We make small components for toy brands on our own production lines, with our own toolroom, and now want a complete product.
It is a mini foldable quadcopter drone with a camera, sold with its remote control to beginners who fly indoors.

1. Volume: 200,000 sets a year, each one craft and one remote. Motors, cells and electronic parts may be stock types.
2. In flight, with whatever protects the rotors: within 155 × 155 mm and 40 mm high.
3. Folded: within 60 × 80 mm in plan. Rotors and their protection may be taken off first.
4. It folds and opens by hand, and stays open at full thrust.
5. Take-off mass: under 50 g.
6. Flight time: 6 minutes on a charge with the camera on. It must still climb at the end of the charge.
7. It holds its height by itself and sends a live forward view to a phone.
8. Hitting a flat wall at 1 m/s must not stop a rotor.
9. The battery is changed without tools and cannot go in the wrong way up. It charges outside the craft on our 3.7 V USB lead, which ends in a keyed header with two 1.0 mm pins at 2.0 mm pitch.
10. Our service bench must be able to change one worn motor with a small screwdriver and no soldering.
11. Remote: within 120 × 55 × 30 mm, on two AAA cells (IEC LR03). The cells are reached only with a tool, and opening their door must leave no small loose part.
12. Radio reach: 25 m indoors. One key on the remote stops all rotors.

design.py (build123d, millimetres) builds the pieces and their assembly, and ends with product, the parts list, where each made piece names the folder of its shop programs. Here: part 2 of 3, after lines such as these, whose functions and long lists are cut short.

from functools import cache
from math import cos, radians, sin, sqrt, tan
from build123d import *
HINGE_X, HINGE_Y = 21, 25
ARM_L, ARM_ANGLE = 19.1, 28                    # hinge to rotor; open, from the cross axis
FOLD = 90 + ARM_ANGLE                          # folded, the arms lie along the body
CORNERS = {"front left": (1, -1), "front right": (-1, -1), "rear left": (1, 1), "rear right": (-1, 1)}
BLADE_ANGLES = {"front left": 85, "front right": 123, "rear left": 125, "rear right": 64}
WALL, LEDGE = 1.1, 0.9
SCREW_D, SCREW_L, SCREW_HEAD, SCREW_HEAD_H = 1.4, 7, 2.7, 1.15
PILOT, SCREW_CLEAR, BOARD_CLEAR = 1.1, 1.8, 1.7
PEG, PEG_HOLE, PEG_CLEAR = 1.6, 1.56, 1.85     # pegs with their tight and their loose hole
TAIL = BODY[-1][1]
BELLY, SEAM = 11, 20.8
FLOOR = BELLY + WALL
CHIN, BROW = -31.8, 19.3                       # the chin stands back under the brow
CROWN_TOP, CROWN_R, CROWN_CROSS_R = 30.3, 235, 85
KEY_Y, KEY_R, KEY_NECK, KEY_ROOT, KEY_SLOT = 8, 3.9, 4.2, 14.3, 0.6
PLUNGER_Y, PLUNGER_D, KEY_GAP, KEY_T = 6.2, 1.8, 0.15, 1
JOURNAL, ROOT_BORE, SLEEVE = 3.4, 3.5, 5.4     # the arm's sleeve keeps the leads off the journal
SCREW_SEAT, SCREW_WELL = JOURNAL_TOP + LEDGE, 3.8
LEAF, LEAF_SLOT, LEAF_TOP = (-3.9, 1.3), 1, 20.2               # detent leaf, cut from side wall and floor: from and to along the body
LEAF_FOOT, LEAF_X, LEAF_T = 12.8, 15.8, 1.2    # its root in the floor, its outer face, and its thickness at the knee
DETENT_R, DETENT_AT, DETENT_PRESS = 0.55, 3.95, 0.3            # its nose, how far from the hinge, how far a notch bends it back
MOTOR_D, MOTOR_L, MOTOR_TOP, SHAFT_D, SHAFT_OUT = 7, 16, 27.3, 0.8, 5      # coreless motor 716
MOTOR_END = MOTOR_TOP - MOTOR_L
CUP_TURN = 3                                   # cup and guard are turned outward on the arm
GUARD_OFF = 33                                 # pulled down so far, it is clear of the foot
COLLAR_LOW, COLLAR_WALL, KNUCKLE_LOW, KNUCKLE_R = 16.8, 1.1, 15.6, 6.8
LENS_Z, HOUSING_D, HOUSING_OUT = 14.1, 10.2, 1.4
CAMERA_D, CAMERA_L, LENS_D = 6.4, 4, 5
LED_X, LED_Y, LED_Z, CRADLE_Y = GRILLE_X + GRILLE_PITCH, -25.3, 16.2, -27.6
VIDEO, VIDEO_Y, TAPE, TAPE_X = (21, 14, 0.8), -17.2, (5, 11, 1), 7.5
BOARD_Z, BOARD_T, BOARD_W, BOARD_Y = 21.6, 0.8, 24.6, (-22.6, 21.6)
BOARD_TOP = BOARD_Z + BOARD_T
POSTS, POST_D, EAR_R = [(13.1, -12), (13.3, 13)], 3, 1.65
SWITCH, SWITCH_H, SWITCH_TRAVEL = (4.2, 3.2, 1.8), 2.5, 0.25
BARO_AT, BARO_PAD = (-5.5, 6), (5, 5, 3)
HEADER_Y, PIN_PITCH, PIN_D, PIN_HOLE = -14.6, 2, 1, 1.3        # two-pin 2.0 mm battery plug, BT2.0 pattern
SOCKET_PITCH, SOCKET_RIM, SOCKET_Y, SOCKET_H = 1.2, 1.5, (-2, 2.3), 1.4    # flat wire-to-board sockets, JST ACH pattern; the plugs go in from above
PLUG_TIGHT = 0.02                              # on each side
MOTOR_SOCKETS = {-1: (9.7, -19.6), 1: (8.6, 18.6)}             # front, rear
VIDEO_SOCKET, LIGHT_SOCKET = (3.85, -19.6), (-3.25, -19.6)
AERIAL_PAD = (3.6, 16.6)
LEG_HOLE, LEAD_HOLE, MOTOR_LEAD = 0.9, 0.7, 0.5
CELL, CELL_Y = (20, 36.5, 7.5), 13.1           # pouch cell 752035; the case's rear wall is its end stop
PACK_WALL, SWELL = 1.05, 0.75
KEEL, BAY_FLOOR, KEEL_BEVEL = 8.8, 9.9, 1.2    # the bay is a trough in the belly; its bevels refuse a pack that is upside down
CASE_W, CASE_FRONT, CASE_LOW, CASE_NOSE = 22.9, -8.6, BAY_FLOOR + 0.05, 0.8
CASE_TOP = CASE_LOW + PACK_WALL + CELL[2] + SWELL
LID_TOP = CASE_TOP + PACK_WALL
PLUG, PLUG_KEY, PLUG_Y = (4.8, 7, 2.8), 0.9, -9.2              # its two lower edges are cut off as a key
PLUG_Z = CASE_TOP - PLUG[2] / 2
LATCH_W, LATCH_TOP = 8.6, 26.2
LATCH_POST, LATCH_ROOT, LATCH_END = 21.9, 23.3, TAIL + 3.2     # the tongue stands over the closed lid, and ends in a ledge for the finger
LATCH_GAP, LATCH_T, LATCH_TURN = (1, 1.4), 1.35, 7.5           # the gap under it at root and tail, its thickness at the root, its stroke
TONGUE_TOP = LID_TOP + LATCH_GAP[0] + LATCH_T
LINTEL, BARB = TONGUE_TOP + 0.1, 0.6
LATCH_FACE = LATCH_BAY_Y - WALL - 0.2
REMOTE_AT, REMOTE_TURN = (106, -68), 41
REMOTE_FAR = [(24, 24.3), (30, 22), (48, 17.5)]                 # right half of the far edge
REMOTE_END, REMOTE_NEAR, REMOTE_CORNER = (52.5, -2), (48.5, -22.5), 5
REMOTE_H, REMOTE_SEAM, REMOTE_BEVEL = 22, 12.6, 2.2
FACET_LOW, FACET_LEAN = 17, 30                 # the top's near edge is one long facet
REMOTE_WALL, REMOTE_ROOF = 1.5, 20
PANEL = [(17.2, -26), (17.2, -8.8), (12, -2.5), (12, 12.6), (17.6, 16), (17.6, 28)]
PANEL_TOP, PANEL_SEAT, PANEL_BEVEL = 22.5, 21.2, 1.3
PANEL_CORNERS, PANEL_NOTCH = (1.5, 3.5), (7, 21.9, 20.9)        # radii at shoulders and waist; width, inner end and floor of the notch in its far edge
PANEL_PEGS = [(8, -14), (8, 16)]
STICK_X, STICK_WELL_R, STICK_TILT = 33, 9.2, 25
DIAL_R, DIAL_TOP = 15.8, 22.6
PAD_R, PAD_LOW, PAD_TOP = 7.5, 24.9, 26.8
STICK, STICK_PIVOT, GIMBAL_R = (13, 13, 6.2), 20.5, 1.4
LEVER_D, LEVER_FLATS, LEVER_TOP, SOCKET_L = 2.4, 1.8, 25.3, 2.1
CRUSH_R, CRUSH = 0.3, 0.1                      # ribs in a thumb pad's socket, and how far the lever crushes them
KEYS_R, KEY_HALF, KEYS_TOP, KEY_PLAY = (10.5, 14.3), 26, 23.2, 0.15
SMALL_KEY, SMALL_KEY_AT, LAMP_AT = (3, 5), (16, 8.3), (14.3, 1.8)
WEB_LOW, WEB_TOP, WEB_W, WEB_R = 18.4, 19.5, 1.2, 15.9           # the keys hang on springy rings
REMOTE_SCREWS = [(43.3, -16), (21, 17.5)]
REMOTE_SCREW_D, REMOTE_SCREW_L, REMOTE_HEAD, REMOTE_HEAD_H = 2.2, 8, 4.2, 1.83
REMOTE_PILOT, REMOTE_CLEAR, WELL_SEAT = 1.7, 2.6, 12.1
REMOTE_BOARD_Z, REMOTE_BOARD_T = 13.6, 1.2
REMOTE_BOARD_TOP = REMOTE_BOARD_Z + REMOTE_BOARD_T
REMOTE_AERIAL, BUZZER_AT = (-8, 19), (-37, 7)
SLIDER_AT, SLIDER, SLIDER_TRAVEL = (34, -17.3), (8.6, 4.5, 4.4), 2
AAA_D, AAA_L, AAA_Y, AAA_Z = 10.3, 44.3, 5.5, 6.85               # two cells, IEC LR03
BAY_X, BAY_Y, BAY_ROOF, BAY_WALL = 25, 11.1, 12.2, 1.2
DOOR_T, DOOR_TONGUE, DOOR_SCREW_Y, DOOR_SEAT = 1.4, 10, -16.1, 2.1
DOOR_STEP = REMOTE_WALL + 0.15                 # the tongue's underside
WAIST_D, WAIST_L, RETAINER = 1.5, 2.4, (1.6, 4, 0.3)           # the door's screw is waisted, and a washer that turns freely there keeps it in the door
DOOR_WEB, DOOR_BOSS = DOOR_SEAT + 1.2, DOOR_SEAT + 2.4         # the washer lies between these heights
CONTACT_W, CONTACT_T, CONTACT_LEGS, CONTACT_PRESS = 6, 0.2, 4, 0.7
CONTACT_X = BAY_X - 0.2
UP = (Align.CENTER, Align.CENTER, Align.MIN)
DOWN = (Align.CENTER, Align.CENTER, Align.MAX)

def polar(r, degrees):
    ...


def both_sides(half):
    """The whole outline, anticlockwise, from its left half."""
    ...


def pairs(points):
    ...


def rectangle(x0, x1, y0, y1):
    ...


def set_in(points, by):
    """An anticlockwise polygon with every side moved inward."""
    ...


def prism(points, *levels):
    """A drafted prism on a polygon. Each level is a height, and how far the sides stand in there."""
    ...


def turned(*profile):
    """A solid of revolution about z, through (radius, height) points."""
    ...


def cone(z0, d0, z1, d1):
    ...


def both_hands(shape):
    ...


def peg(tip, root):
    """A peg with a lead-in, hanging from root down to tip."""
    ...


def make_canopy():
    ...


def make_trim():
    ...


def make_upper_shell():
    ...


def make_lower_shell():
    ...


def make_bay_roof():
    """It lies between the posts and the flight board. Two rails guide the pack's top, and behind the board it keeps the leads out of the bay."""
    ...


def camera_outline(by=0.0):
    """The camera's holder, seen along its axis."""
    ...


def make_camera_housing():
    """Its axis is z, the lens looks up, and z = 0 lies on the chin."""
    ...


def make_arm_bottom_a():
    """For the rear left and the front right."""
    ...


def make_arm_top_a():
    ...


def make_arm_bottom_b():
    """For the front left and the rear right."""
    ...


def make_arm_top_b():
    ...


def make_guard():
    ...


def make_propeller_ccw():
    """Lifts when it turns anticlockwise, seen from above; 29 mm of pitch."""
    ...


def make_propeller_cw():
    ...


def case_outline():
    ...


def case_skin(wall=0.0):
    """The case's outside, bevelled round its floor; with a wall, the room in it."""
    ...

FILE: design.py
def plug_outline(by=0.0):
    """The battery plug, seen along its pins."""
    half, top = PLUG[0] / 2, PLUG[2] / 2
    return set_in(both_sides([(half - PLUG_KEY, -top), (half, PLUG_KEY - top), (half, top)]), -by)


def plug_notch():
    """It takes the plug one way up only."""
    with BuildPart() as notch:
        with BuildSketch(Plane.XZ.offset(-CASE_FRONT)), Locations((0, PLUG_Z)):
            Polygon(*plug_outline(0.02), align=None)
        extrude(amount=1.5, both=True)
    return notch.part


@cache
def make_battery_case():
    with BuildPart() as case:
        add(case_skin())
        add([case_skin(PACK_WALL), plug_notch()], mode=Mode.SUBTRACT)
        add(prism(rectangle(-4, 4, TAIL - 1.2, TAIL - 0.1), (KEEL, 0.1), (CASE_LOW, 0)))       # a ridge for the thumb, in the belly's notch
    return case.part


def latch_gap(half):
    """The room under the latch's tongue, which opens toward the tail."""
    low, (first, last) = LID_TOP, LATCH_GAP
    with BuildPart() as gap:
        with BuildSketch(Plane.YZ):
            Polygon((LATCH_ROOT, low + 0.2), (LATCH_ROOT + 0.2, low), (TAIL + 20, low), (TAIL + 20, low + last + 0.3), (TAIL, low + last),
                    (LATCH_ROOT + 0.3, low + first), (LATCH_ROOT, low + first - 0.3), align=None)
        extrude(amount=half, both=True)
    return gap.part


@cache
def make_battery_lid():
    half, rim = LATCH_W / 2, CASE_W / 2 - PACK_WALL - 0.05
    with BuildPart() as lid:
        add(prism(case_outline(), (CASE_TOP, 0), (LID_TOP - 0.35, 0.02), (LID_TOP, 0.35)))
        add(prism(rectangle(-half, half, LATCH_POST, TAIL - 0.4), (LID_TOP - 0.1, 0), (TONGUE_TOP, 0.03)))
        add(prism(rectangle(-half + 0.03, half - 0.03, TAIL - 1, LATCH_END), (LID_TOP + LATCH_GAP[1] - 0.1, 0), (TONGUE_TOP, 0)))
        add(latch_gap(half + 0.1), mode=Mode.SUBTRACT)
        with BuildSketch(Plane.YZ):                                                  # barb with its lead-in
            Polygon((LATCH_FACE - 2, TONGUE_TOP), (LATCH_FACE, TONGUE_TOP), (LATCH_FACE, LINTEL + BARB), (LATCH_FACE - 0.4, LINTEL + BARB), align=None)
        extrude(amount=half - 1.5, both=True)
        add(prism(rectangle(0.03 - half, half - 0.03, TAIL - 1.2, TAIL), (TONGUE_TOP, 0), (LATCH_TOP - 0.6, 0.05)))       # upright tab
        with Locations(*pairs([(half - 0.76, TAIL - 0.6)])):
            add(prism(rectangle(-0.68, 0.68, -0.55, 0.55), (LATCH_TOP - 0.6, 0), (LATCH_TOP, 0.1)))
        add(prism(rectangle(0.03 - half, half - 0.03, LATCH_END - 1.2, LATCH_END), (TONGUE_TOP, 0), (TONGUE_TOP + 0.8, 0.15)))       # ridge on the ledge
        # corner blocks that locate it in the case; they end above the cell
        for y0 in (CASE_FRONT + PACK_WALL + 1.2, TAIL - PACK_WALL - 1.5):
            add(both_hands(prism(rectangle(rim - 1.45, rim, y0, y0 + 1.45), (CASE_TOP - 0.7, 0.2), (CASE_TOP - 0.4, 0.02), (CASE_TOP, 0))))
        add(both_hands(prism(rectangle(5, 6.5, CASE_FRONT + PACK_WALL + 0.05, CASE_FRONT + PACK_WALL + 1.1), (CASE_TOP - 1, 0.2), (CASE_TOP - 0.7, 0.02), (CASE_TOP, 0))))
    return lid.part


# ---------------------------------------------------------------- board and pads
def board_holes():
    """Place and diameter of each hole that a screw, pin or lead goes through."""
    return [(p, BOARD_CLEAR) for p in pairs(POSTS)] + [(p, PIN_HOLE) for p in pairs([(PIN_PITCH / 2, HEADER_Y)])] + [(AERIAL_PAD, LEAD_HOLE)]


def board_outline():
    with BuildSketch() as outline:
        with Locations((0, sum(BOARD_Y) / 2)):
            RectangleRounded(BOARD_W, BOARD_Y[1] - BOARD_Y[0], 1)
        for x, y in POSTS:
            with Locations((0, y)):
                SlotCenterToCenter(2 * x, 2 * EAR_R)
        fillet([v for v in outline.vertices() if abs(abs(v.X) - BOARD_W / 2) < 0.01 and BOARD_Y[0] + 2 < v.Y < BOARD_Y[1] - 2], 0.6)
    return outline.sketch


@cache
def make_flight_board():
    with BuildPart() as board:
        extrude(board_outline(), amount=BOARD_T)
        for place, d in board_holes():
            with Locations(place):
                Hole(d / 2, 2)
    return board.part


def make_barometer_pad():
    with BuildPart() as pad:
        with BuildSketch():
            RectangleRounded(*BARO_PAD[:2], 0.5)
        extrude(amount=BARO_PAD[2])
    return pad.part


def make_video_tape():
    with BuildPart() as tape:
        with BuildSketch():
            RectangleRounded(*TAPE[:2], 1)
        extrude(amount=TAPE[2])
    return tape.part


# ---------------------------------------------------------------- remote
@cache
def remote_outline(by=0.0):
    with BuildSketch() as outline:
        with BuildLine():
            far, near = REMOTE_FAR[-1], REMOTE_NEAR
            Polyline(*both_sides(REMOTE_FAR[::-1]))
            Line(*pairs([near]))
            for side in (1, -1):
                ThreePointArc(*[(side * x, y) for x, y in (far, REMOTE_END, near)])
        make_face()
        fillet(outline.vertices(), REMOTE_CORNER)
        if by:
            offset(amount=-by)
    return outline.sketch


@cache
def remote_skin(face, wall=0.0):
    """One half, from the seam to the face at that height, with a bevel round the face; with a wall, the room in it."""
    way, bevel = (1 if face > REMOTE_SEAM else -1), REMOTE_BEVEL - 0.6 * wall
    with BuildPart() as skin:
        for z, by in ((REMOTE_SEAM, 0), (face - way * bevel, 0.25), (face, 0.25 + bevel)):
            with BuildSketch(Plane.XY.offset(z)):
                add(remote_outline(wall + by))
        loft(ruled=True)
        if way > 0:
            with Locations(Location((0, REMOTE_NEAR[1], FACET_LOW), (90 - FACET_LEAN, 0, 0))), Locations((0, 0, -wall)):
                Box(120, 20, 6, align=UP, mode=Mode.SUBTRACT)
    return skin.part


def at_sticks(points):
    """Places round both sticks; +x points away from the middle."""
    return pairs([(STICK_X + x, y) for x, y in points])


def key_places():
    return at_sticks([polar(sum(KEYS_R) / 2, 90 * k) for k in range(4)]) + pairs([SMALL_KEY_AT])


def web_pegs():
    return at_sticks([polar(WEB_R, 45 + 90 * k) for k in range(4)])


def curved_key(grow):
    with BuildSketch() as key:
        with BuildLine():
            inner, outer = (CenterArc((0, 0), r + way * grow, -KEY_HALF - 4.6 * grow, 2 * KEY_HALF + 9.2 * grow) for r, way in zip(KEYS_R, (-1, 1)))
            for at in (0, 1):
                Line(inner @ at, outer @ at)
        make_face()
        fillet(key.vertices(), 0.6 + grow)
    return key.sketch


def small_key(grow):
    with BuildSketch() as key:
        RectangleRounded(SMALL_KEY[0] + 2 * grow, SMALL_KEY[1] + 2 * grow, 1 + grow)
    return key.sketch


def key_cap(outline):
    with BuildPart() as cap:
        for z, grow in ((WEB_TOP, 0), (KEYS_TOP - 0.3, -0.06), (KEYS_TOP, -0.35)):
            with BuildSketch(Plane.XY.offset(z)):
                add(outline(grow))
        loft(ruled=True)
    return cap.part


def key_faces(grow):
    """The outlines of all ten keys."""
    with BuildSketch() as keys:
        with Locations(*at_sticks([(0, 0)])), PolarLocations(0, 4):
            add(curved_key(grow))
        with Locations(*pairs([SMALL_KEY_AT])):
            add(small_key(grow))
    return keys.sketch


def panel_prism(*levels):
    """A drafted prism on the panel's outline, with round corners."""
    with BuildPart() as body:
        for z, by in levels:
            with BuildSketch(Plane.XY.offset(z)) as outline:
                Polygon(*set_in(both_sides(PANEL), by), align=None)
                corners = outline.vertices().sort_by(Axis.Y)[2:-2].sort_by(lambda corner: -abs(corner.X))
                fillet(corners[:4], PANEL_CORNERS[0])
                fillet(corners[4:], PANEL_CORNERS[1])
        loft(ruled=True)
    return body.part


def panel_bridge():
    """The part of the top shell that runs under the panel."""
    return prism(rectangle(-20, 20, REMOTE_NEAR[1] + 4, REMOTE_FAR[0][1] - 3.4), (REMOTE_ROOF - 0.5, 0), (PANEL_SEAT, 0.05))


def remote_pilot(mouth, seat):
    """A pilot hole that runs up from its mouth, for a screw whose head bears at the height seat."""
    floor = seat + REMOTE_SCREW_L + 0.6
    return turned((0, mouth), (REMOTE_SCREW_D / 2 + 0.1, mouth), (REMOTE_PILOT / 2 + 0.04, mouth + 0.3), (REMOTE_PILOT / 2 - 0.04, floor), (0, floor))


@cache
def make_remote_top():
    with BuildPart() as shell:
        add(remote_skin(REMOTE_H))
        with Locations(*at_sticks([(0, 0)])):
            add(cone(REMOTE_H - 0.1, 2 * DIAL_R, DIAL_TOP, 2 * DIAL_R - 1.2))
        add(remote_skin(REMOTE_ROOF, REMOTE_WALL), mode=Mode.SUBTRACT)
        add(panel_prism((REMOTE_SEAM, -0.12), (DIAL_TOP, -0.27)) - panel_bridge(), mode=Mode.SUBTRACT)
        with Locations(*at_sticks([(0, 0)])):
            add(cone(REMOTE_ROOF, 2 * STICK_WELL_R, DIAL_TOP, 2 * STICK_WELL_R + 0.1), mode=Mode.SUBTRACT)
        extrude(key_faces(KEY_PLAY).moved(Pos(0, 0, REMOTE_ROOF)), amount=DIAL_TOP - REMOTE_ROOF, mode=Mode.SUBTRACT)
        with Locations(*pairs([LAMP_AT])):
            Hole(0.5, 30)
        with Locations(*pairs(PANEL_PEGS)):
            Hole(PEG_CLEAR / 2, 30)
        with Locations(*web_pegs()):
            add([cone(WEB_TOP, 2.6, REMOTE_ROOF + 0.1, 2.7), peg(WEB_LOW - 0.4, WEB_TOP + 0.1)])
        with Locations(*pairs(REMOTE_SCREWS)):
            add(cone(REMOTE_BOARD_TOP, 2 * REMOTE_SCREW_D, REMOTE_ROOF + 0.1, 2 * REMOTE_SCREW_D + 0.2))
            add(remote_pilot(REMOTE_BOARD_TOP, WELL_SEAT), mode=Mode.SUBTRACT)
    return shell.part


@cache
def make_remote_panel():
    with BuildPart() as panel:
        add(remote_skin(PANEL_TOP))
        add(panel_prism((REMOTE_SEAM, 0), (REMOTE_H - 0.1, 0.15), (PANEL_TOP + 0.05, PANEL_BEVEL)), mode=Mode.INTERSECT)
        add([remote_skin(REMOTE_ROOF, REMOTE_WALL), panel_bridge()], mode=Mode.SUBTRACT)
        width, end, floor = PANEL_NOTCH
        add(prism(rectangle(-width / 2, width / 2, end, end + 5), (floor, 0), (PANEL_TOP + 0.1, -0.3)), mode=Mode.SUBTRACT)
        with Locations(*pairs(PANEL_PEGS)):
            add(peg(REMOTE_ROOF - 0.4, PANEL_SEAT + 0.1))
    return panel.part


@cache
def make_remote_keys():
    """All ten keys in one moulding. It sticks on eight pegs, and feet under its eyes reach down to the board."""
    x, y = polar(WEB_R, 45)
    with BuildPart() as keys:
        with BuildSketch(Plane.XY.offset(WEB_LOW)):
            with Locations(*at_sticks([(0, 0)])):
                Circle(WEB_R + WEB_W / 2)
                Circle(WEB_R - WEB_W / 2, mode=Mode.SUBTRACT)
                with PolarLocations(WEB_R - 1.2, 4):
                    Rectangle(2, 2.4)
            with Locations(*web_pegs()):
                Circle(PEG / 2 + WALL)
            with Locations((0, -y)):
                Rectangle(2 * (STICK_X - x), 2)
                Rectangle(2, WEB_R + WEB_W / 2 - y, align=(Align.CENTER, Align.MAX))      # leads to the gate
            bend = (SMALL_KEY_AT[0], y + 2)
            with Locations(*pairs([((bend[0] + STICK_X - x) / 2, bend[1])])):
                SlotCenterToCenter(STICK_X - x - bend[0], WEB_W)
            with Locations(*pairs([(bend[0], bend[1] - 2)])):
                SlotCenterToCenter(4, WEB_W, rotation=90)
            add(key_faces(0))
            with Locations(*web_pegs()):
                Circle(PEG_HOLE / 2, mode=Mode.SUBTRACT)
        extrude(amount=WEB_TOP - WEB_LOW)
        with Locations(*at_sticks([(0, 0)])), PolarLocations(0, 4):
            add(key_cap(curved_key))
        with Locations(*pairs([SMALL_KEY_AT])):
            add(key_cap(small_key))
        add(key_hollows(), mode=Mode.SUBTRACT)
        with Locations(*key_places()):
            add(cone(REMOTE_BOARD_TOP + SWITCH_H + 0.25, PLUNGER_D - 0.1, WEB_LOW + 0.1, PLUNGER_D))
        with Locations(*web_pegs()):
            foot = REMOTE_BOARD_TOP + 0.1
            add(turned((PEG_HOLE / 2 + 0.12, foot), (PEG / 2 + WALL - 0.06, foot), (PEG / 2 + WALL, WEB_LOW), (PEG_HOLE / 2, WEB_LOW)))
    return keys.part


def key_hollows():
    """Two pockets in each curved key, beside its plunger."""
    pocket = prism(rectangle(-0.7, 0.7, -1.5, 1.5), (WEB_LOW - 0.1, 0), (KEYS_TOP - 1.3, 0.06))
    return [pocket.moved(Pos(*stick) * Rot(0, 0, 90 * k + turn) * Pos(sum(KEYS_R) / 2, 0)) for stick in at_sticks([(0, 0)]) for k in range(4) for turn in (-13, 13)]


def stick_lever_outline(by=0.0):
    """The lever has two flats."""
    with BuildSketch() as outline:
        Circle(LEVER_D / 2 - by)
        Rectangle(2 * LEVER_D, LEVER_FLATS - 2 * by, mode=Mode.INTERSECT)
    return outline.sketch


@cache
def make_thumb_pad():
    socket = LEVER_TOP - SOCKET_L
    with BuildPart() as pad:
        with BuildSketch(Plane.XZ):
            with BuildLine():
                dish = TangentArc((0, PAD_TOP - 0.6), (PAD_R - 1.3, PAD_TOP), tangent=(1, 0))
                Polyline(dish @ 1, (PAD_R - 0.6, PAD_TOP), (PAD_R - 0.03, PAD_TOP - 0.6), (PAD_R, PAD_LOW), (LEVER_D / 2 + WALL, PAD_LOW),
                         (LEVER_D / 2 + WALL - 0.05, socket), (0, socket), dish @ 0)
            make_face()
        revolve(axis=Axis.Z)
        with BuildSketch(Plane.XY.offset(socket)):
            add(stick_lever_outline(-0.02))
            out = CRUSH_R - CRUSH
            with Locations(*pairs([(LEVER_D / 2 + out, 0), *[(0.4, side * (LEVER_FLATS / 2 + out)) for side in (1, -1)]])):
                Circle(CRUSH_R, mode=Mode.SUBTRACT)
        extrude(amount=SOCKET_L, mode=Mode.SUBTRACT)
    return pad.part


def door_outline(by=0.0):
    x, y, ear = BAY_X + BAY_WALL - by, BAY_Y + BAY_WALL - by, DOOR_SCREW_Y - 3.7 + by
    return both_sides([(3.7 - by, ear), (3.7 - by, -y), (x, -y), (x, y)])


def remote_hollows():
    """All that is moulded from the back: the door's recess, the cell bay and the screws' wells."""
    well = cone(-0.1, REMOTE_HEAD + 0.55, WELL_SEAT, REMOTE_HEAD + 0.25)
    tongue = DOOR_TONGUE / 2 + 0.2
    return [prism(door_outline(), (-0.1, -0.05), (DOOR_T, 0)), prism(rectangle(-BAY_X, BAY_X, -BAY_Y, BAY_Y), (DOOR_T, -0.15), (BAY_ROOF, 0)),
            prism(rectangle(-tongue, tongue, BAY_Y - 1, BAY_Y + BAY_WALL + 0.3), (DOOR_T, 0), (DOOR_T + 2, 0.1)),
            *[shape.moved(Pos(0, DOOR_SCREW_Y)) for shape in (cone(DOOR_T, 7.3, DOOR_BOSS, 7.2), remote_pilot(DOOR_BOSS, DOOR_SEAT))],
            *[well.moved(Pos(*place)) for place in pairs(REMOTE_SCREWS)]]


def slider_notch():
    x, half = SLIDER_AT[0], SLIDER_TRAVEL / 2 + 1.5
    return prism(rectangle(x - half, x + half, REMOTE_NEAR[1] - 1, REMOTE_NEAR[1] + 2), (REMOTE_SEAM - 2.5, 0), (REMOTE_SEAM, -0.05))


@cache
def make_remote_bottom():
    tongue = DOOR_TONGUE / 2 + 0.2
    with BuildPart() as shell:
        add(remote_skin(0))
        add([remote_skin(REMOTE_WALL, REMOTE_WALL), slider_notch()], mode=Mode.SUBTRACT)
        # cell bay, with a foot round the door's recess that is open where the door's tongue goes in
        add(prism(door_outline(), (1, -BAY_WALL), (DOOR_T + BAY_WALL, 0.03 - BAY_WALL)) & remote_skin(0))
        add(prism(rectangle(-tongue, tongue, BAY_Y + BAY_WALL, BAY_Y + 4), (REMOTE_WALL, 0), (4, -0.05)), mode=Mode.SUBTRACT)
        add(prism(rectangle(-BAY_X, BAY_X, -BAY_Y, BAY_Y), (REMOTE_WALL, -0.15 - BAY_WALL), (BAY_ROOF + WALL, 0.05 - BAY_WALL)))
        add(prism(rectangle(-4.9, 4.9, REMOTE_NEAR[1] + REMOTE_WALL - 0.2, -BAY_Y - 1), (DOOR_T, 0), (DOOR_BOSS + 1.2, 0.05)))
        with Locations((0, DOOR_SCREW_Y)):
            add(cone(DOOR_BOSS + 0.8, 2 * REMOTE_SCREW_D + 0.2, DOOR_SEAT + REMOTE_SCREW_L + 1.7, 2 * REMOTE_SCREW_D))
        with Locations(*pairs(REMOTE_SCREWS)):
            add(cone(1, REMOTE_HEAD + 2.85, REMOTE_BOARD_Z, REMOTE_HEAD + 2.5))
        add(remote_hollows(), mode=Mode.SUBTRACT)
        with Locations(*pairs(REMOTE_SCREWS)):
            Hole(REMOTE_CLEAR / 2, 30)
        for side in (1, -1):                   # windows for the contacts
            add(both_hands(prism(rectangle(BAY_X - 4.2, BAY_X, side * AAA_Y - 3.3, side * AAA_Y + 3.3), (BAY_ROOF - 0.1, 0), (BAY_ROOF + 1.2, -0.05))), mode=Mode.SUBTRACT)
        with BuildSketch():                    # sound slots
            with Locations(BUZZER_AT), GridLocations(0, 3, 1, 4):
                SlotOverall(11, 1.6)
        extrude(amount=REMOTE_WALL, mode=Mode.SUBTRACT)
        # ribs whose tips locate the top shell
        ribs = (((23, REMOTE_NEAR[1]), 0), ((10, REMOTE_FAR[0][1]), 180), (REMOTE_END, 90))
        with Locations(*[Location((side * x, y), (0, 0, side * turn)) for (x, y), turn in ribs for side in (1, -1)]):
            add(prism(rectangle(-0.7, 0.7, REMOTE_WALL - 0.2, REMOTE_WALL + 1.5), (REMOTE_WALL - 0.1, 0), (REMOTE_SEAM, 0.12)))
            add(prism(rectangle(-0.58, 0.58, REMOTE_WALL + 0.15, REMOTE_WALL + 1.38), (REMOTE_SEAM, 0), (REMOTE_SEAM + 0.5, 0.02), (REMOTE_SEAM + 0.8, 0.2)))
    return shell.part


@cache
def make_remote_door():
    half, edge = DOOR_TONGUE / 2, BAY_Y + BAY_WALL
    with BuildPart() as door:
        add(prism(door_outline(0.2), (0, 0.03), (DOOR_T, 0)))
        with BuildSketch(Plane.YZ):
            Polygon((edge - 2.8, DOOR_T), (edge - 0.2, DOOR_T), (edge - 0.2, DOOR_STEP), (edge + 1.9, DOOR_STEP), (edge + 1.9, DOOR_STEP + 0.95),
                    (edge + 1.6, DOOR_STEP + 1.15), (edge - 1.6, DOOR_STEP + 1.15), align=None)
        extrude(amount=half, both=True)
        with Locations((0, DOOR_SCREW_Y)):
            add(cone(DOOR_T, 6.9, DOOR_BOSS, 6.7))
            add([cone(0, REMOTE_HEAD + 0.4, DOOR_SEAT, REMOTE_HEAD + 0.3), cone(DOOR_WEB, RETAINER[1] + 0.2, DOOR_BOSS, RETAINER[1] + 0.4)], mode=Mode.SUBTRACT)
            Hole(REMOTE_CLEAR / 2, 5)
    return door.part


def remote_board_outline():
    with BuildSketch() as outline:
        add(remote_outline(REMOTE_WALL + 1))
    return outline.sketch


def stick_pins():
    """Three pins of each of a stick's two potentiometers."""
    return [[(k * PIN_PITCH, -5.5) for k in (-1, 0, 1)], [(5.5, k * PIN_PITCH) for k in (-1, 0, 1)]]


def remote_board_holes():
    """For each part that goes through the board: the places and the size of its holes."""
    x, y = SLIDER_AT
    return {"screws": (pairs(REMOTE_SCREWS), REMOTE_CLEAR), "aerial": ([REMOTE_AERIAL], LEAD_HOLE),
            "switch": ([(x + k * SLIDER_TRAVEL, y) for k in (-1, 0, 1)], LEG_HOLE), "switch frame": ([(x - 4.1, y), (x + 4.1, y)], 1.5),
            **{("contact", sx, sy): ([(sx * CONTACT_X, sy * AAA_Y + k * CONTACT_LEGS / 2) for k in (-1, 1)], LEG_HOLE) for sx in (1, -1) for sy in (1, -1)},
            **{("stick", side, k): ([(side * STICK_X + px, py) for px, py in pins], LEAD_HOLE) for side in (1, -1) for k, pins in enumerate(stick_pins())}}


@cache
def make_remote_board():
    with BuildPart() as board:
        extrude(remote_board_outline(), amount=REMOTE_BOARD_T)
        for places, d in remote_board_holes().values():
            with Locations(*places):
                Hole(d / 2, 2)
    return board.part


# ---------------------------------------------------------------- bought parts
def make_screw(d, length, head, head_h):
    """Pan head with a cross recess, for plastics."""
    with BuildPart() as screw:
        add(turned((0, -length), (0.1 * d, -length), (d / 2, 0.8 * d - length), (d / 2, 0), (head / 2, 0), (head / 2, 0.57 * head_h), (head / 3, head_h), (0, head_h)))
        with Locations(Location((0, 0, head_h)), Location((0, 0, head_h), (0, 0, 90))):
            Box(0.6 * head, 0.15 * head, 0.6 * head_h, align=DOWN, mode=Mode.SUBTRACT)
    return screw.part


def make_door_screw():
    """A captive screw: no thread under its head."""
    with BuildPart() as screw:
        add(make_screw(REMOTE_SCREW_D, REMOTE_SCREW_L, REMOTE_HEAD, REMOTE_HEAD_H))
        add(turned((WAIST_D / 2, -WAIST_L), (REMOTE_SCREW_D, -WAIST_L), (REMOTE_SCREW_D, 0), (WAIST_D / 2, 0)), mode=Mode.SUBTRACT)
    return screw.part


def make_retainer():
    bore, d, t = RETAINER
    with BuildPart() as washer:
        Cylinder(d / 2, t, align=UP)
        Hole(bore / 2, 1)
    return washer.part


def make_motor_can():
    """Drawn can with magnet, bushes and brush cap; z = 0 is its face."""
    with BuildPart() as can:
        Cylinder(MOTOR_D / 2, MOTOR_L, align=DOWN)
        fillet(can.edges().group_by(Axis.Z)[-1], 0.3)
        Cylinder(1.25, 0.5, align=UP)
        with Locations((0, 0, -MOTOR_L)):
            Cylinder(MOTOR_D / 2 - 0.3, 0.3, align=UP, mode=Mode.SUBTRACT)
        with Locations((0, 0, 0.5)):
            Hole(SHAFT_D / 2 + 0.02, MOTOR_L - 1)
        # the ring gap that the cup winding turns in, and the room of the commutator
        add(turned((0, -14.5), (3.1, -14.5), (3.1, -0.6), (2.35, -0.6), (2.35, -12.2), (0, -12.2)), mode=Mode.SUBTRACT)
    return can.part


def make_motor_rotor():
    """Shaft, commutator and cup winding."""
    with BuildPart() as rotor:
        add(turned((0, -14.45), (0.7, -14.45), (0.7, -13.2), (2.95, -13.2), (2.95, -1.2), (2.55, -1.2), (2.55, -12.3), (SHAFT_D / 2, -12.3),
                   (SHAFT_D / 2, SHAFT_OUT - 0.1), (SHAFT_D / 2 - 0.1, SHAFT_OUT), (0, SHAFT_OUT)))
    return rotor.part


def make_camera():
    """Sensor in its holder, with the lens; placed like the housing."""
    with BuildPart() as camera:
        extrude(camera_outline(), amount=-CAMERA_L)
        add(turned((0, 0), (LENS_D / 2, 0), (LENS_D / 2, 1.1), (1.7, 1.1), (1.5, 0.95), (0.8, 1.25), (0, 1.35)))
    return camera.part


def make_video_module():
    w, l, t = VIDEO
    with BuildPart() as module:
        Box(w, l, t, align=UP)
        for x, y, size in ((0, -5, (10, 3, 1)), (-2, 1.5, (6, 6, 0.9)), (4.5, 0.5, (4, 5, 1.5)), (-7.8, 3.5, (2.5, 3.2, 0.8)), (8.4, 4, (3, 5, 1.6))):
            with Locations((x, y, t)):         # ribbon socket, processor, memory, crystal, supply socket
                Box(*size, align=UP)
    return module.part


def make_led():
    with BuildPart() as led:
        Cylinder(1.9, 1, align=UP)
        Cylinder(1.5, 3.66, align=UP)
        with Locations((0, 0, 3.66)):
            Sphere(1.5)
        with Locations((1.25, 0), (-1.25, 0)):
            Box(0.5, 0.5, 4, align=DOWN)
    return led.part


def make_switch_body():
    with BuildPart() as body:
        Box(*SWITCH, align=UP)
        with Locations((0, 0, SWITCH[2])):
            Hole(1.05, 0.5 + SWITCH_TRAVEL)
    return body.part


def make_switch_stem():
    with BuildPart() as stem:
        with Locations((0, 0, SWITCH[2] - 0.5)):
            Cylinder(1, SWITCH_H - SWITCH[2] + 0.5, align=UP)
    return stem.part


def make_cell():
    w, l, t = CELL
    with BuildPart() as cell:
        with Locations((0, 2.25)):
            Box(w, l - 4.5, t, align=UP)
        fillet(cell.edges().filter_by(Axis.Y), 1.6)
        with Locations((0, 2.25 - l / 2, t / 2)):
            Box(w - 1.5, 4.5, 4.6)             # protection board under tape
    return cell.part

def make_battery_plug():
    """Keyed by two cut edges. Two collars take the case's front wall between them."""
    w, l, t = PLUG
    with BuildPart() as plug:
        with BuildSketch(Plane.XZ):
            Polygon(*plug_outline(), align=None)
        extrude(amount=l / 2, both=True)
        chamfer(plug.edges().group_by(Axis.Y)[0], 0.3)
        with Locations(*[(0, y - PLUG_Y) for y in (CASE_FRONT - 0.32, CASE_FRONT + PACK_WALL + 0.37)]):
            Box(w + 1.6, 0.6, t)
        with Locations(*[Location((x, -l / 2, 0), (90, 0, 0)) for x in (PIN_PITCH / 2, -PIN_PITCH / 2)]):
            Cylinder(PIN_D / 2, 7, mode=Mode.SUBTRACT)
    return plug.part


def plug_seat(ways, by=0.0):
    """A flat plug's outline; its two ears are the key. The leads leave toward -y."""
    half = (ways - 1) * SOCKET_PITCH / 2 + 0.8
    return set_in(both_sides([(half, -SOCKET_Y[1]), (half, -0.4), (half + 0.3, -0.4), (half + 0.3, 0.4), (half, 0.4), (half, 1.3)]), -by)


def make_socket(ways):
    """It stands on z = 0, open above and toward -y."""
    half = (ways - 1) * SOCKET_PITCH / 2 + SOCKET_RIM
    with BuildPart() as socket:
        add(prism(rectangle(-half, half, -SOCKET_Y[1], -SOCKET_Y[0]), (0, 0), (SOCKET_H, 0)))
        add(prism(plug_seat(ways), (0.2, 0), (SOCKET_H - 0.2, 0), (SOCKET_H, -0.12)), mode=Mode.SUBTRACT)
    return socket.part


def make_plug(ways):
    with BuildPart() as plug:
        add(prism(plug_seat(ways, PLUG_TIGHT), (0.2, 0.1), (0.4, 0), (SOCKET_H, 0)))
    return plug.part


def make_battery_header():
    """Hangs under the flight board, mouth toward the tail; its origin is between its legs, on the board's underside."""
    mouth, drop = CASE_FRONT - 0.9 - HEADER_Y, PLUG_Z - BOARD_Z
    with BuildPart() as header:
        with Locations((0, -1)):
            Box(PLUG[0] + 1.8, mouth + 1, 6, align=(Align.CENTER, Align.MIN, Align.MAX))
        for y, by in ((mouth, 0.5), (mouth - 0.4, 0.15), (mouth - 3.5, 0.15)):       # keyed pocket with its lead-in
            with BuildSketch(Plane.XZ.offset(-y)), Locations((0, drop)):
                Polygon(*plug_outline(by), align=None)
        loft(ruled=True, mode=Mode.SUBTRACT)
        for x in (PIN_PITCH / 2, -PIN_PITCH / 2):
            with Locations((x, 0)):
                Cylinder(PIN_D / 2, BOARD_T + 0.5, align=UP)
            with Locations(Location((x, mouth - 2.2, drop), (90, 0, 0))):
                Cylinder(PIN_D / 2, 3.2)
    return header.part


def make_stick_body():
    """Low thumb stick with two potentiometers; it centres itself, and its gate is round. Heights are the remote's."""
    with BuildPart() as body:
        with Locations((0, 0, REMOTE_BOARD_TOP)):
            Box(*STICK, align=UP)
        fillet(body.edges().filter_by(Axis.Z), 1)
        with Locations((0, 0, STICK_PIVOT)):
            Cylinder(GIMBAL_R + 0.05, 9.1, rotation=(0, 90, 0), mode=Mode.SUBTRACT)
        with Locations(*[(x, y, REMOTE_BOARD_TOP) for pins in stick_pins() for x, y in pins]):
            Cylinder(0.25, REMOTE_BOARD_T + 0.2, align=DOWN)
    return body.part


def make_stick_gimbal():
    with BuildPart() as gimbal:
        with Locations((0, 0, STICK_PIVOT)):
            Cylinder(GIMBAL_R, 9, rotation=(0, 90, 0))
            Box(5, LEVER_FLATS + 0.1, 6, mode=Mode.SUBTRACT)
            Cylinder(0.55, 6, rotation=(90, 0, 0), mode=Mode.SUBTRACT)
    return gimbal.part


def make_stick_lever():
    with BuildPart() as lever:
        with Locations((0, 0, STICK_PIVOT)):
            Cylinder(0.5, 2 * GIMBAL_R - 0.2, rotation=(90, 0, 0))
        for z, by in ((STICK_PIVOT - 0.8, 0), (LEVER_TOP - 0.3, 0), (LEVER_TOP, 0.25)):
            with BuildSketch(Plane.XY.offset(z)):
                add(stick_lever_outline(by))
        loft(ruled=True)
    return lever.part


def make_slider_body():
    """It stands on z = 0, and its lever points to -y."""
    with BuildPart() as body:
        Box(*SLIDER, align=UP)
        with Locations((0, -SLIDER[1] / 2, SLIDER[2] / 2)):
            Box(SLIDER_TRAVEL + 2.2, 2, 1.7, mode=Mode.SUBTRACT)
        with GridLocations(SLIDER_TRAVEL, 0, 3, 1):
            Box(0.6, 0.4, 2.6, align=DOWN)
        with Locations((4.1, 0), (-4.1, 0)):
            Box(0.3, 1.1, 2.6, align=DOWN)
    return body.part


def make_slider_lever():
    with BuildPart() as lever:
        with Locations((-SLIDER_TRAVEL / 2, 0.95 - SLIDER[1] / 2, SLIDER[2] / 2)):
            Box(2, 4.95, 1.5, align=(Align.CENTER, Align.MAX, Align.CENTER))
    return lever.part


def make_cell_contact():
    """A leaf that hangs from the board, with its back at x = 0; it is drawn free, and still presses on the shortest cell."""
    nose = AAA_L / 2 - CONTACT_X - CONTACT_PRESS + CONTACT_T / 2
    with BuildPart() as contact:
        with BuildSketch(Plane.XZ):
            with BuildLine() as strip:
                FilletPolyline((0, REMOTE_BOARD_Z), (0, 2.2), (-1.3, 2.2), (nose - 0.04, AAA_Z), (-1.4, AAA_Z + 3), radius=0.5)
            trace(strip.edges(), CONTACT_T)
        extrude(amount=CONTACT_W / 2, both=True)
        with Locations(*[(0, k * CONTACT_LEGS / 2, REMOTE_BOARD_Z) for k in (-1, 1)]):
            Box(CONTACT_T, 0.7, REMOTE_BOARD_T + 0.6, align=UP)
    return contact.part


def make_aaa_cell():
    r = AAA_D / 2
    with BuildPart() as cell:
        add(turned((0, 0), (r - 0.4, 0), (r, 0.5), (r, AAA_L - 1.7), (r - 0.4, AAA_L - 1.2), (1.85, AAA_L - 1.2), (1.85, AAA_L), (0, AAA_L)))
    return cell.part


# ---------------------------------------------------------------- places
def hinge_place(corner):
    sx, sy = CORNERS[corner]
    return Location((sx * HINGE_X, sy * HINGE_Y, 0), (0, 0, 90 - sx * (90 - sy * ARM_ANGLE)))


def hand(corner):
    """1 where the A arms and the anticlockwise rotors are, -1 for the others."""
    return CORNERS[corner][0] * CORNERS[corner][1]


def pod_place(corner):
    return hinge_place(corner) * Location((ARM_L, 0, 0), (0, 0, hand(corner) * CUP_TURN))


def rotor_place(corner):
    return Location(pod_place(corner).position + Vector(0, 0, MOTOR_TOP), (0, 0, BLADE_ANGLES[corner]))


def socket_place(corner):
    sx, sy = CORNERS[corner]
    x, y = MOTOR_SOCKETS[sy]
    return Location((sx * x, y, BOARD_TOP), (0, 0, 90 + 90 * sy))


CAMERA_PLACE = Location((0, CHIN, LENS_Z), (90, 0, 0))
REMOTE_PLACE = Location(REMOTE_AT, (0, 0, REMOTE_TURN))
SLIDER_PLACE = REMOTE_PLACE * Location((*SLIDER_AT, REMOTE_BOARD_Z), (0, 180, 0))

if __name__ == "__main__":
    screw, remote_screw = make_screw(SCREW_D, SCREW_L, SCREW_HEAD, SCREW_HEAD_H), make_screw(REMOTE_SCREW_D, REMOTE_SCREW_L, REMOTE_HEAD, REMOTE_HEAD_H)
    can, rotor, led, tape, socket, plug = make_motor_can(), make_motor_rotor(), make_led(), make_video_tape(), make_socket(2), make_plug(2)
    stick, gimbal, lever, contact, aaa = make_stick_body(), make_stick_gimbal(), make_stick_lever(), make_cell_contact(), make_aaa_cell()
    sticks = [REMOTE_PLACE * Pos(side * STICK_X, 0) for side in (-1, 1)]
    top_b, bottom_b, clockwise = make_arm_top_b(), make_arm_bottom_b(), make_propeller_cw()
    assembly = Compound(children=[
        Location() * make_lower_shell(),  # Lower shell-1
        Location() * make_upper_shell(),  # Upper shell-1
        Location() * make_canopy(),  # Canopy-1
        Location() * make_trim(),  # Tail trim-1
        CAMERA_PLACE * make_camera_housing(),  # Camera housing-1
        CAMERA_PLACE * make_camera(),  # Camera-1
        *[Location((x, LED_Y, LED_Z), (90, 0, 0)) * led for x in (LED_X, -LED_X)],  # Nose LED
        *[Location((x, VIDEO_Y, FLOOR)) * tape for x in (TAPE_X, -TAPE_X)],  # Video module tape
        Location((0, VIDEO_Y, FLOOR + TAPE[2])) * make_video_module(),  # Video module-1
        Location() * make_bay_roof(),  # Bay roof-1
        Location((0, 0, BOARD_Z)) * make_flight_board(),  # Flight board-1
        Location((0, HEADER_Y, BOARD_Z)) * make_battery_header(),  # Battery header-1
        Location((0, PLUNGER_Y, BOARD_TOP)) * make_switch_body(),  # Power switch-1
        Location((0, PLUNGER_Y, BOARD_TOP)) * make_switch_stem(),  # Power switch stem-1
        Location((*BARO_AT, BOARD_TOP)) * make_barometer_pad(),  # Barometer pad-1
        *[socket_place(c) * socket for c in CORNERS],  # Motor socket
        *[socket_place(c) * plug for c in CORNERS],  # Motor plug
        Location((*VIDEO_SOCKET, BOARD_TOP)) * make_socket(3),  # Video socket-1
        Location((*VIDEO_SOCKET, BOARD_TOP)) * make_plug(3),  # Video plug-1
        Location((*LIGHT_SOCKET, BOARD_TOP)) * make_socket(4),  # Light socket-1
        Location((*LIGHT_SOCKET, BOARD_TOP)) * make_plug(4),  # Light plug-1
        *[Location((x, y, BOARD_TOP)) * screw for x, y in pairs(POSTS)],  # Board screw
        *[Location((sx * HINGE_X, sy * HINGE_Y, SCREW_SEAT)) * screw for sx, sy in CORNERS.values()],  # Pivot screw
        Location() * make_battery_case(),  # Battery case-1
        Location() * make_battery_lid(),  # Battery lid-1
        Location((0, CELL_Y, CASE_LOW + PACK_WALL)) * make_cell(),  # Cell-1
        Location((0, PLUG_Y, PLUG_Z)) * make_battery_plug(),  # Battery plug-1
        *[hinge_place(c) * make_arm_bottom_a() for c in CORNERS if hand(c) > 0],  # Arm bottom A
        *[hinge_place(c) * make_arm_top_a() for c in CORNERS if hand(c) > 0],  # Arm top A
        *[hinge_place(c) * bottom_b for c in CORNERS if hand(c) < 0],  # Arm bottom B
        *[hinge_place(c) * top_b for c in CORNERS if hand(c) < 0],  # Arm top B
        *[pod_place(c) * make_guard() for c in CORNERS],  # Guard
        *[rotor_place(c) * can for c in CORNERS if hand(c) > 0],  # Motor CCW
        *[rotor_place(c) * can for c in CORNERS if hand(c) < 0],  # Motor CW
        *[rotor_place(c) * rotor for c in CORNERS if hand(c) > 0],  # Motor rotor CCW
        *[rotor_place(c) * rotor for c in CORNERS if hand(c) < 0],  # Motor rotor CW
        rotor_place("front left") * clockwise,  # White propeller CW-1
        rotor_place("front right") * make_propeller_ccw(),  # White propeller CCW-1
        rotor_place("rear left") * make_propeller_ccw(),  # Black propeller CCW-1
        rotor_place("rear right") * clockwise,  # Black propeller CW-1
        REMOTE_PLACE * make_remote_bottom(),  # Remote bottom shell-1
        REMOTE_PLACE * make_remote_top(),  # Remote top shell-1
        REMOTE_PLACE * make_remote_panel(),  # Remote panel-1
        REMOTE_PLACE * make_remote_keys(),  # Remote keys-1
        REMOTE_PLACE * make_remote_door(),  # Remote door-1
        REMOTE_PLACE * Pos(0, 0, REMOTE_BOARD_Z) * make_remote_board(),  # Remote board-1
        *[place * stick for place in sticks],  # Stick body
        *[place * gimbal for place in sticks],  # Stick gimbal
        *[place * lever for place in sticks],  # Stick lever
        *[place * make_thumb_pad() for place in sticks],  # Thumb pad
        SLIDER_PLACE * make_slider_body(),  # Remote switch-1
        SLIDER_PLACE * make_slider_lever(),  # Remote switch lever-1
        *[REMOTE_PLACE * Rot(0, 0, turn) * Pos(CONTACT_X, y) * contact for turn in (0, 180) for y in (AAA_Y, -AAA_Y)],  # Cell contact
        *[REMOTE_PLACE * Rot(0, 0, turn) * Location((-AAA_L / 2, -AAA_Y, AAA_Z), (0, 90, 0)) * aaa for turn in (0, 180)],  # Remote cell
        *[REMOTE_PLACE * Location((x, y, WELL_SEAT), (180, 0, 0)) * remote_screw for x, y in pairs(REMOTE_SCREWS)],  # Remote screw
        REMOTE_PLACE * Location((0, DOOR_SCREW_Y, DOOR_SEAT), (180, 0, 0)) * make_door_screw(),  # Door screw-1
        REMOTE_PLACE * Pos(0, DOOR_SCREW_Y, DOOR_BOSS - RETAINER[2]) * make_retainer(),  # Retaining washer-1
    ])

    # The copies of each corner
    arm = {}
    for k, (corner, (sx, sy)) in enumerate(CORNERS.items(), 1):
        kind, turn, n = *(("A", "CCW") if hand(corner) > 0 else ("B", "CW")), 1 if sy < 0 else 2
        arm[corner] = {"bottom": f"Arm bottom {kind}-{n}", "top": f"Arm top {kind}-{n}", "motor": f"Motor {turn}-{n}", "rotor": f"Motor rotor {turn}-{n}",
                       "propeller": f"{'White' if sy < 0 else 'Black'} propeller {turn}-1", "guard": f"Guard-{k}", "screw": f"Pivot screw-{k}"}
    hinge_at = lambda c, z: [CORNERS[c][0] * HINGE_X, CORNERS[c][1] * HINGE_Y, z]
    rotor_at = lambda c: list(rotor_place(c).position)
    up, down = [0, 0, 1], [0, 0, -1]

    def plug_mouth(place, ways, k):
        """Where the lead of a plug's pin k (from 0) leaves it."""
        return list((place * Pos((k - (ways - 1) / 2) * SOCKET_PITCH, -SOCKET_Y[1], SOCKET_H / 2 + 0.1)).position)

    def motor_lead(corner, k):
        """From the brush cap up the pod's rib, along the arm, round the sleeve and in a slack loop to its plug. k: 0 the inner lead, 1 the outer."""
        (sx, sy), side, link = CORNERS[corner], 0.3 - 0.6 * k, corner + " arm"
        z, r = SEAM + 0.45, SLEEVE / 2 + 0.28 + 0.53 * k

        def on(place, at, way):
            at, way = ((x, y * hand(corner), h) for x, y, h in (at, way))
            return [link, list((place * Pos(*at)).position), list((place * Pos(*way)).position - place.position)]

        pod, root = pod_place(corner), hinge_place(corner)
        body = lambda at, way: ["body", [sx * at[0], sy * at[1], at[2]], [sx * way[0], sy * way[1], way[2]]]
        x, y, top = plug_mouth(socket_place(corner), 2, k if hand(corner) < 0 else 1 - k)
        return [on(pod, (0, side, MOTOR_END + 0.3), down), on(pod, (-1.95, side, MOTOR_END - 1.8), (-1, 0, 0)), on(pod, (-3.9, side, MOTOR_END + 0.3), up),
                on(pod, (-3.9, side, z - 1.9), up), on(root, (ARM_L - 5.9, side, z), (-1, 0, 0)), on(root, (6, side + 0.1, z), (-1, 0, 0)),
                *[on(root, (*polar(r, angle), z), (*polar(1, angle - 90), 0)) for angle in (-32, -71, -110)],
                body((HINGE_X + polar(r, 225)[0], HINGE_Y + polar(r, 225)[1], z), (-1, 1, 0)), body((LEAF_X - 0.5, HINGE_Y + 0.3 + side, z + 0.3), (-1, 0.9, 0.15)),
                body((MOTOR_SOCKETS[sy][0] + 1.8, HINGE_Y + 3.3 + side, z + 1.2), (-1, 0, 0.1)), body((MOTOR_SOCKETS[sy][0] - 0.7 - side, HINGE_Y + 0.8, top - 0.2), (0, -1, 0.05)),
                body((abs(x), abs(y), top), (0, -1, 0))]

    def over_edge(socket_at, ways, k, reach):
        """A lead from under the flight board loops round its front edge to pin k of a plug."""
        (x, y, top), r = plug_mouth(Location((*socket_at, BOARD_TOP)), ways, k), 1.9
        return [((x, y - reach, top - r), up), ((x, y - reach + r, top), aft), ((x, y, top), aft)]

    def leaf_box(sx, sy):
        xs = sorted(sx * x for x in (LEAF_FOOT + 0.1, HINGE_X - DETENT_AT + DETENT_R + 0.05))
        ys = sorted(sy * (HINGE_Y + y) for y in (LEAF[0] - 0.4, LEAF[1] + 0.4))
        return [list(corner) for corner in zip(xs, ys, (BELLY - 0.5, SEAM))]

    def lead(d, colour, *points, on="body"):
        return {"d": d, "finish": colour + " pvc", "through": [[on, list(at), list(way)] for at, way in points]}

    fore, aft = (0, -1, 0), (0, 1, 0)
    video_top = FLOOR + TAPE[2] + VIDEO[2]
    fold = lambda a, b: {c + " fold": a if hand(c) > 0 else b for c in CORNERS}
    black, blue_grey = "#242425 plastic", "#34444f plastic"
    made = lambda folder, material, finish: {"folder": folder, "material": material, "finish": finish}
    motor = {way: "coreless motor 7 x 16, shaft 0.8, 3.7 V, 1 ohm, 50000 rpm free, " + name for way, name in ((1, "anticlockwise"), (-1, "clockwise"))}
    thumb_stick = "low thumb stick 13 x 13 x 6.2, two 10 kilohm potentiometers, self-centring"
    slide_switch = "right-angle slide switch, one changeover, 2 mm travel, 12 V 0.1 A"
    on_remote = lambda *at: list((REMOTE_PLACE * Pos(*at)).position)
    along_remote = lambda *way: list(Vector(way).rotate(Axis.Z, REMOTE_TURN))
    copies = lambda name, count: [f"{name}-{k}" for k in range(1, count + 1)]
    connectors = [*[("Motor", k) for k in (1, 2, 3, 4)], ("Video", 1), ("Light", 1)]
    product = {
        "name": "Mini foldable quadcopter drone",
        "yearly": 200000,
        "pieces": {
            "Lower shell": made("lower_shell", "ABS", black),
            "Upper shell": made("upper_shell", "ABS", black),
            "Canopy": made("canopy", "ABS", "#f0222a plastic"),
            "Tail trim": made("tail_trim", "ABS", "#9aa0a8 plastic"),
            "Bay roof": made("bay_roof", "ABS", black),
            "Camera housing": made("camera_housing", "ABS", black),
            "Arm bottom A": made("arm_bottom_a", "ABS", black),
            "Arm top A": made("arm_top_a", "ABS", black),
            "Arm bottom B": made("arm_bottom_b", "ABS", black),
            "Arm top B": made("arm_top_b", "ABS", black),
            "Guard": made("guard", "PP", black),
            "White propeller CW": made("propeller_cw", "PA6", "white plastic"),
            "White propeller CCW": made("propeller_ccw", "PA6", "white plastic"),
            "Black propeller CW": made("propeller_cw", "PA6", black),
            "Black propeller CCW": made("propeller_ccw", "PA6", black),
            "Battery case": made("battery_case", "ABS", black),
            "Battery lid": made("battery_lid", "ABS", black),
            "Flight board": made("flight_board", "FR4", "green"),
            "Barometer pad": made("barometer_pad", "foam", "black foam"),
            "Video module tape": made("video_tape", "foam", "white foam"),
            "Remote bottom shell": made("remote_bottom", "ABS", black),
            "Remote top shell": made("remote_top", "ABS", black),
            "Remote panel": made("remote_panel", "ABS", blue_grey),
            "Remote keys": {**made("remote_keys", "ABS", "#262d33 plastic"), "flexible": True},
            "Remote door": made("remote_door", "ABS", black),
            "Thumb pad": made("thumb_pad", "ABS", blue_grey),
            "Remote board": made("remote_board", "FR4", "black"),
            "Motor CCW": {"bought": motor[1], "material": "steel, nickel plated", "finish": "nickel", "grams": 2.2},
            "Motor CW": {"bought": motor[-1], "material": "steel, nickel plated", "finish": "nickel", "grams": 2.2},
            "Motor rotor CCW": {"bought": motor[1], "material": "copper winding on a stainless shaft", "finish": "copper", "grams": 0.35},
            "Motor rotor CW": {"bought": motor[-1], "material": "copper winding on a stainless shaft", "finish": "copper", "grams": 0.35},
            "Camera": {"bought": "camera module 0.3 megapixel with lens and ribbon", "material": "glass and plastic", "finish": "#14508c plastic", "grams": 0.4},
            "Video module": {"bought": "Wi-Fi video module 2.4 GHz, 3.7 V 0.8 W", "material": "circuit board", "finish": "#16305a plastic", "grams": 2.2},
            "Nose LED": {"bought": "LED 3", "finish": "#4a9be8 plastic"},
            "Power switch": {"bought": "tactile switch 4.2 x 3.2 x 2.5, surface mount, 1.6 N", "material": "steel and plastic", "finish": "nickel", "grams": 0.05},
            "Power switch stem": {"bought": "tactile switch 4.2 x 3.2 x 2.5, surface mount, 1.6 N", "material": "plastic", "finish": "black plastic", "grams": 0.01},
            "Cell": {"bought": "lithium polymer pouch cell 752035, 3.7 V, 0.33 Ah, 25 C, with protection board and thermistor", "material": "foil pouch", "finish": "silver foil", "grams": 10},
            "Battery plug": {"bought": "keyed battery plug, BT2.0 pattern, two 1.0 mm sockets at 2.0 mm pitch, 9 A", "material": "nylon and brass", "finish": "white plastic", "grams": 0.15},
            "Battery header": {"bought": "keyed battery header, BT2.0 pattern, two solid 1.0 mm pins at 2.0 mm pitch, 9 A", "material": "nylon and brass", "finish": "white plastic", "grams": 0.2},
            **{f"{name} {half}": {"bought": f"wire-to-board {half}, JST ACH pattern, {ways} ways at 1.2 mm pitch, 2 A", "material": "LCP and copper alloy", "finish": "white plastic", "grams": 0.01 * ways}
               for name, ways in (("Motor", 2), ("Video", 3), ("Light", 4)) for half in ("socket", "plug")},
            "Stick body": {"bought": thumb_stick, "material": "steel and plastic", "finish": "black plastic", "grams": 1.2},
            "Stick gimbal": {"bought": thumb_stick, "material": "pom", "finish": "black plastic", "grams": 0.15},
            "Stick lever": {"bought": thumb_stick, "material": "pom", "finish": "black plastic", "grams": 0.15},
            "Remote switch": {"bought": slide_switch, "material": "zinc steel", "finish": "zinc steel", "grams": 0.37},
            "Remote switch lever": {"bought": slide_switch, "material": "pom", "finish": "#55585c plastic", "grams": 0.04},
            "Cell contact": {"bought": "leaf contact for AAA cells, soldered through a board", "material": "spring steel, nickel plated", "finish": "nickel", "grams": 0.25, "flexible": True},
            "Remote cell": {"bought": "CELL AAA", "grams": 11.5},
            "Remote screw": {"bought": "TAPPING 2.2x8", "finish": "nickel"},
            "Door screw": {"bought": "captive pan head screw for plastics 2.2 x 8, waisted under the head", "material": "steel", "finish": "nickel", "grams": 0.3,
                           "threads": [{"male": True, "d": REMOTE_SCREW_D, "pitch": -0.98, "from": [0, 0, -WAIST_L], "to": [0, 0, -REMOTE_SCREW_L]}]},
            "Retaining washer": {"bought": "nylon retaining washer for captive screws 2.2, 4 x 0.3", "material": "nylon", "finish": "white plastic", "grams": 0.004, "flexible": True},
            "Board screw": {"bought": "TAPPING 1.4x7", "finish": "nickel"},
            "Pivot screw": {"bought": "TAPPING 1.4x7", "finish": "nickel"},
        },
        "bodies": {
            "body": ["Lower shell-1"],
            "battery": ["Battery case-1", "Battery lid-1", "Cell-1", "Battery plug-1"],
            "left gimbal": ["Stick gimbal-1"],
            "right gimbal": ["Stick gimbal-2"],
            "left stick": ["Stick lever-1", "Thumb pad-1"],
            "right stick": ["Stick lever-2", "Thumb pad-2"],
            "remote switch": ["Remote switch lever-1"],
            "switch stem": ["Power switch stem-1"],
            **{c + " arm": [a["bottom"], a["top"], a["motor"]] for c, a in arm.items()},
            **{c + " propeller": [a["rotor"], a["propeller"]] for c, a in arm.items()},
            **{c + " guard": [a["guard"]] for c, a in arm.items()},
        },
        "joins": [
            ["Canopy-1", "Upper shell-1", "snap"], ["Tail trim-1", "Upper shell-1", "glue"],
            ["Camera housing-1", "Lower shell-1", "glue"], ["Camera-1", "Camera housing-1", "glue"],
            ["Nose LED-1", "Lower shell-1", "glue"], ["Nose LED-2", "Lower shell-1", "glue"],
            *[[strip, other, "glue"] for strip in copies("Video module tape", 2) for other in ("Lower shell-1", "Video module-1")],
            *[[f"{name} socket-{k}", other, how] for name, k in connectors for other, how in (("Flight board-1", "solder"), (f"{name} plug-{k}", "press"))],
            ["Battery header-1", "Flight board-1", "solder"], ["Power switch-1", "Flight board-1", "solder"],
            ["Barometer pad-1", "Flight board-1", "glue"],      # stuck round its edge only, and dented by the barometer under it
            ["Remote panel-1", "Remote top shell-1", "glue"],
            ["Remote keys-1", "Remote top shell-1", "press"],
            ["Thumb pad-1", "Stick lever-1", "press"], ["Thumb pad-2", "Stick lever-2", "press"],
            *[[part, "Remote board-1", "solder"] for part in ("Remote switch-1", *copies("Stick body", 2), *copies("Cell contact", 4))],
            ["Retaining washer-1", "Door screw-1", "snap"],      # it springs over the thread into the waist
            ["Battery lid-1", "Battery case-1", "weld"],
            ["Cell-1", "Battery case-1", "glue"],
            *[[a[one], a[other], how] for a in arm.values()
              for one, other, how in (("motor", "bottom", "press"), ("top", "bottom", "snap"), ("rotor", "propeller", "press"))],
        ],
        "joints": [
            *[{"name": c + " fold", "type": "hinge", "on": "body", "moves": c + " arm", "at": hinge_at(c, SEAM), "axis": [0, 0, -hand(c)], "range": [0, FOLD],
               "after": {c + " guard": GUARD_OFF}, "holds_by": ["Lower shell-1", a["bottom"]]} for c, a in arm.items()],
            *[{"name": c + " rotor", "type": "hinge", "on": c + " arm", "moves": c + " propeller", "at": rotor_at(c), "axis": [0, 0, hand(c)]} for c in CORNERS],
            # a guard's collar stretches over the barb on the cup, which keeps it on; it is pulled off again before folding
            *[{"name": c + " guard", "type": "slide", "on": c + " arm", "moves": c + " guard", "at": [*rotor_at(c)[:2], COLLAR_LOW], "axis": down,
               "range": [0, GUARD_OFF], "comes_out": True, "lifted": True, "holds_by": [a["guard"], a["bottom"]]} for c, a in arm.items()],
            {"name": "battery", "type": "slide", "on": "body", "moves": "battery", "at": [0, TAIL, PLUG_Z], "axis": aft, "range": [0, 47], "comes_out": True,
             "after": {"battery latch": LATCH_TURN}, "holds_by": ["Battery lid-1", "Upper shell-1"]},
            # a stick's gate is round, so its two hinges share 25 degrees between them
            *[{"name": name, "type": "hinge", "on": on, "moves": moves, "at": on_remote(side * STICK_X, 0, STICK_PIVOT), "axis": along_remote(*axis), "range": [-STICK_TILT, STICK_TILT]}
              for name, on, moves, side, axis in (("throttle", "body", "left gimbal", -1, (-1, 0, 0)), ("yaw", "left gimbal", "left stick", -1, (0, 1, 0)),
                                                  ("pitch", "body", "right gimbal", 1, (-1, 0, 0)), ("bank", "right gimbal", "right stick", 1, (0, 1, 0)))],
            {"name": "remote switch", "type": "slide", "on": "body", "moves": "remote switch", "at": on_remote(*SLIDER_AT, REMOTE_BOARD_Z - SLIDER[2] / 2),
             "axis": along_remote(-1, 0, 0), "range": [0, SLIDER_TRAVEL]},
            {"name": "power switch", "type": "slide", "on": "body", "moves": "switch stem", "at": [0, PLUNGER_Y, BOARD_TOP + SWITCH_H], "axis": down, "range": [0, SWITCH_TRAVEL]},
        ],
        "limbs": [
            {"name": "power key", "of": "Canopy-1", "box": [[-KEY_R - 0.3, KEY_Y - KEY_R - 0.3, BOARD_TOP], [KEY_R + 0.3, KEY_ROOT, 31]],
             "at": [0, KEY_ROOT, CROWN_TOP - 0.8], "axis": [1, 0, 0], "range": [0, 2.8]},
            {"name": "battery latch", "of": "Battery lid-1", "box": [[-LATCH_W / 2 - 0.3, LATCH_ROOT, LID_TOP + 0.5], [LATCH_W / 2 + 0.3, LATCH_END + 1, LATCH_TOP + 1]],
             "at": [0, LATCH_ROOT, TONGUE_TOP - LATCH_T / 2], "axis": [-1, 0, 0], "range": [0, LATCH_TURN]},
            *[{"name": c + " detent", "of": "Lower shell-1", "at": [sx * LEAF_FOOT, sy * HINGE_Y, BELLY + WALL / 2], "axis": [0, -sx, 0], "range": [0, 7],
               "box": leaf_box(sx, sy)} for c, (sx, sy) in CORNERS.items()],
        ],
        "followers": [
            {"joint": "power switch", "between": ["Power switch stem-1", "power key"], "toward": -1},
            *[{"joint": c + " detent", "between": [c + " detent", a["bottom"]], "toward": -1} for c, a in arm.items()],
        ],
        "stops": [{"joint": c + " fold", "at": at, "between": [a["bottom"], "Lower shell-1"]} for c, a in arm.items() for at in (0, FOLD)],
        # Rated is what the winding bears for a whole flight; peak is a little over full throttle, and speed is with the propeller on.
        "drives": [{"joint": c + " rotor", "by": [a["motor"], a["rotor"]], "rated": 0.0005, "peak": 0.0009, "speed": 190000, "brake": False} for c, a in arm.items()],
        "balances": True,
        "beside": [*[f"Remote {part}-1" for part in ("bottom shell", "top shell", "panel", "keys", "door", "board", "switch", "switch lever")], "Door screw-1", "Retaining washer-1",
                   *[copy for name in ("Stick body", "Stick gimbal", "Stick lever", "Thumb pad", "Remote cell") for copy in copies(name, 2)],
                   *copies("Cell contact", 4), *copies("Remote screw", 4)],
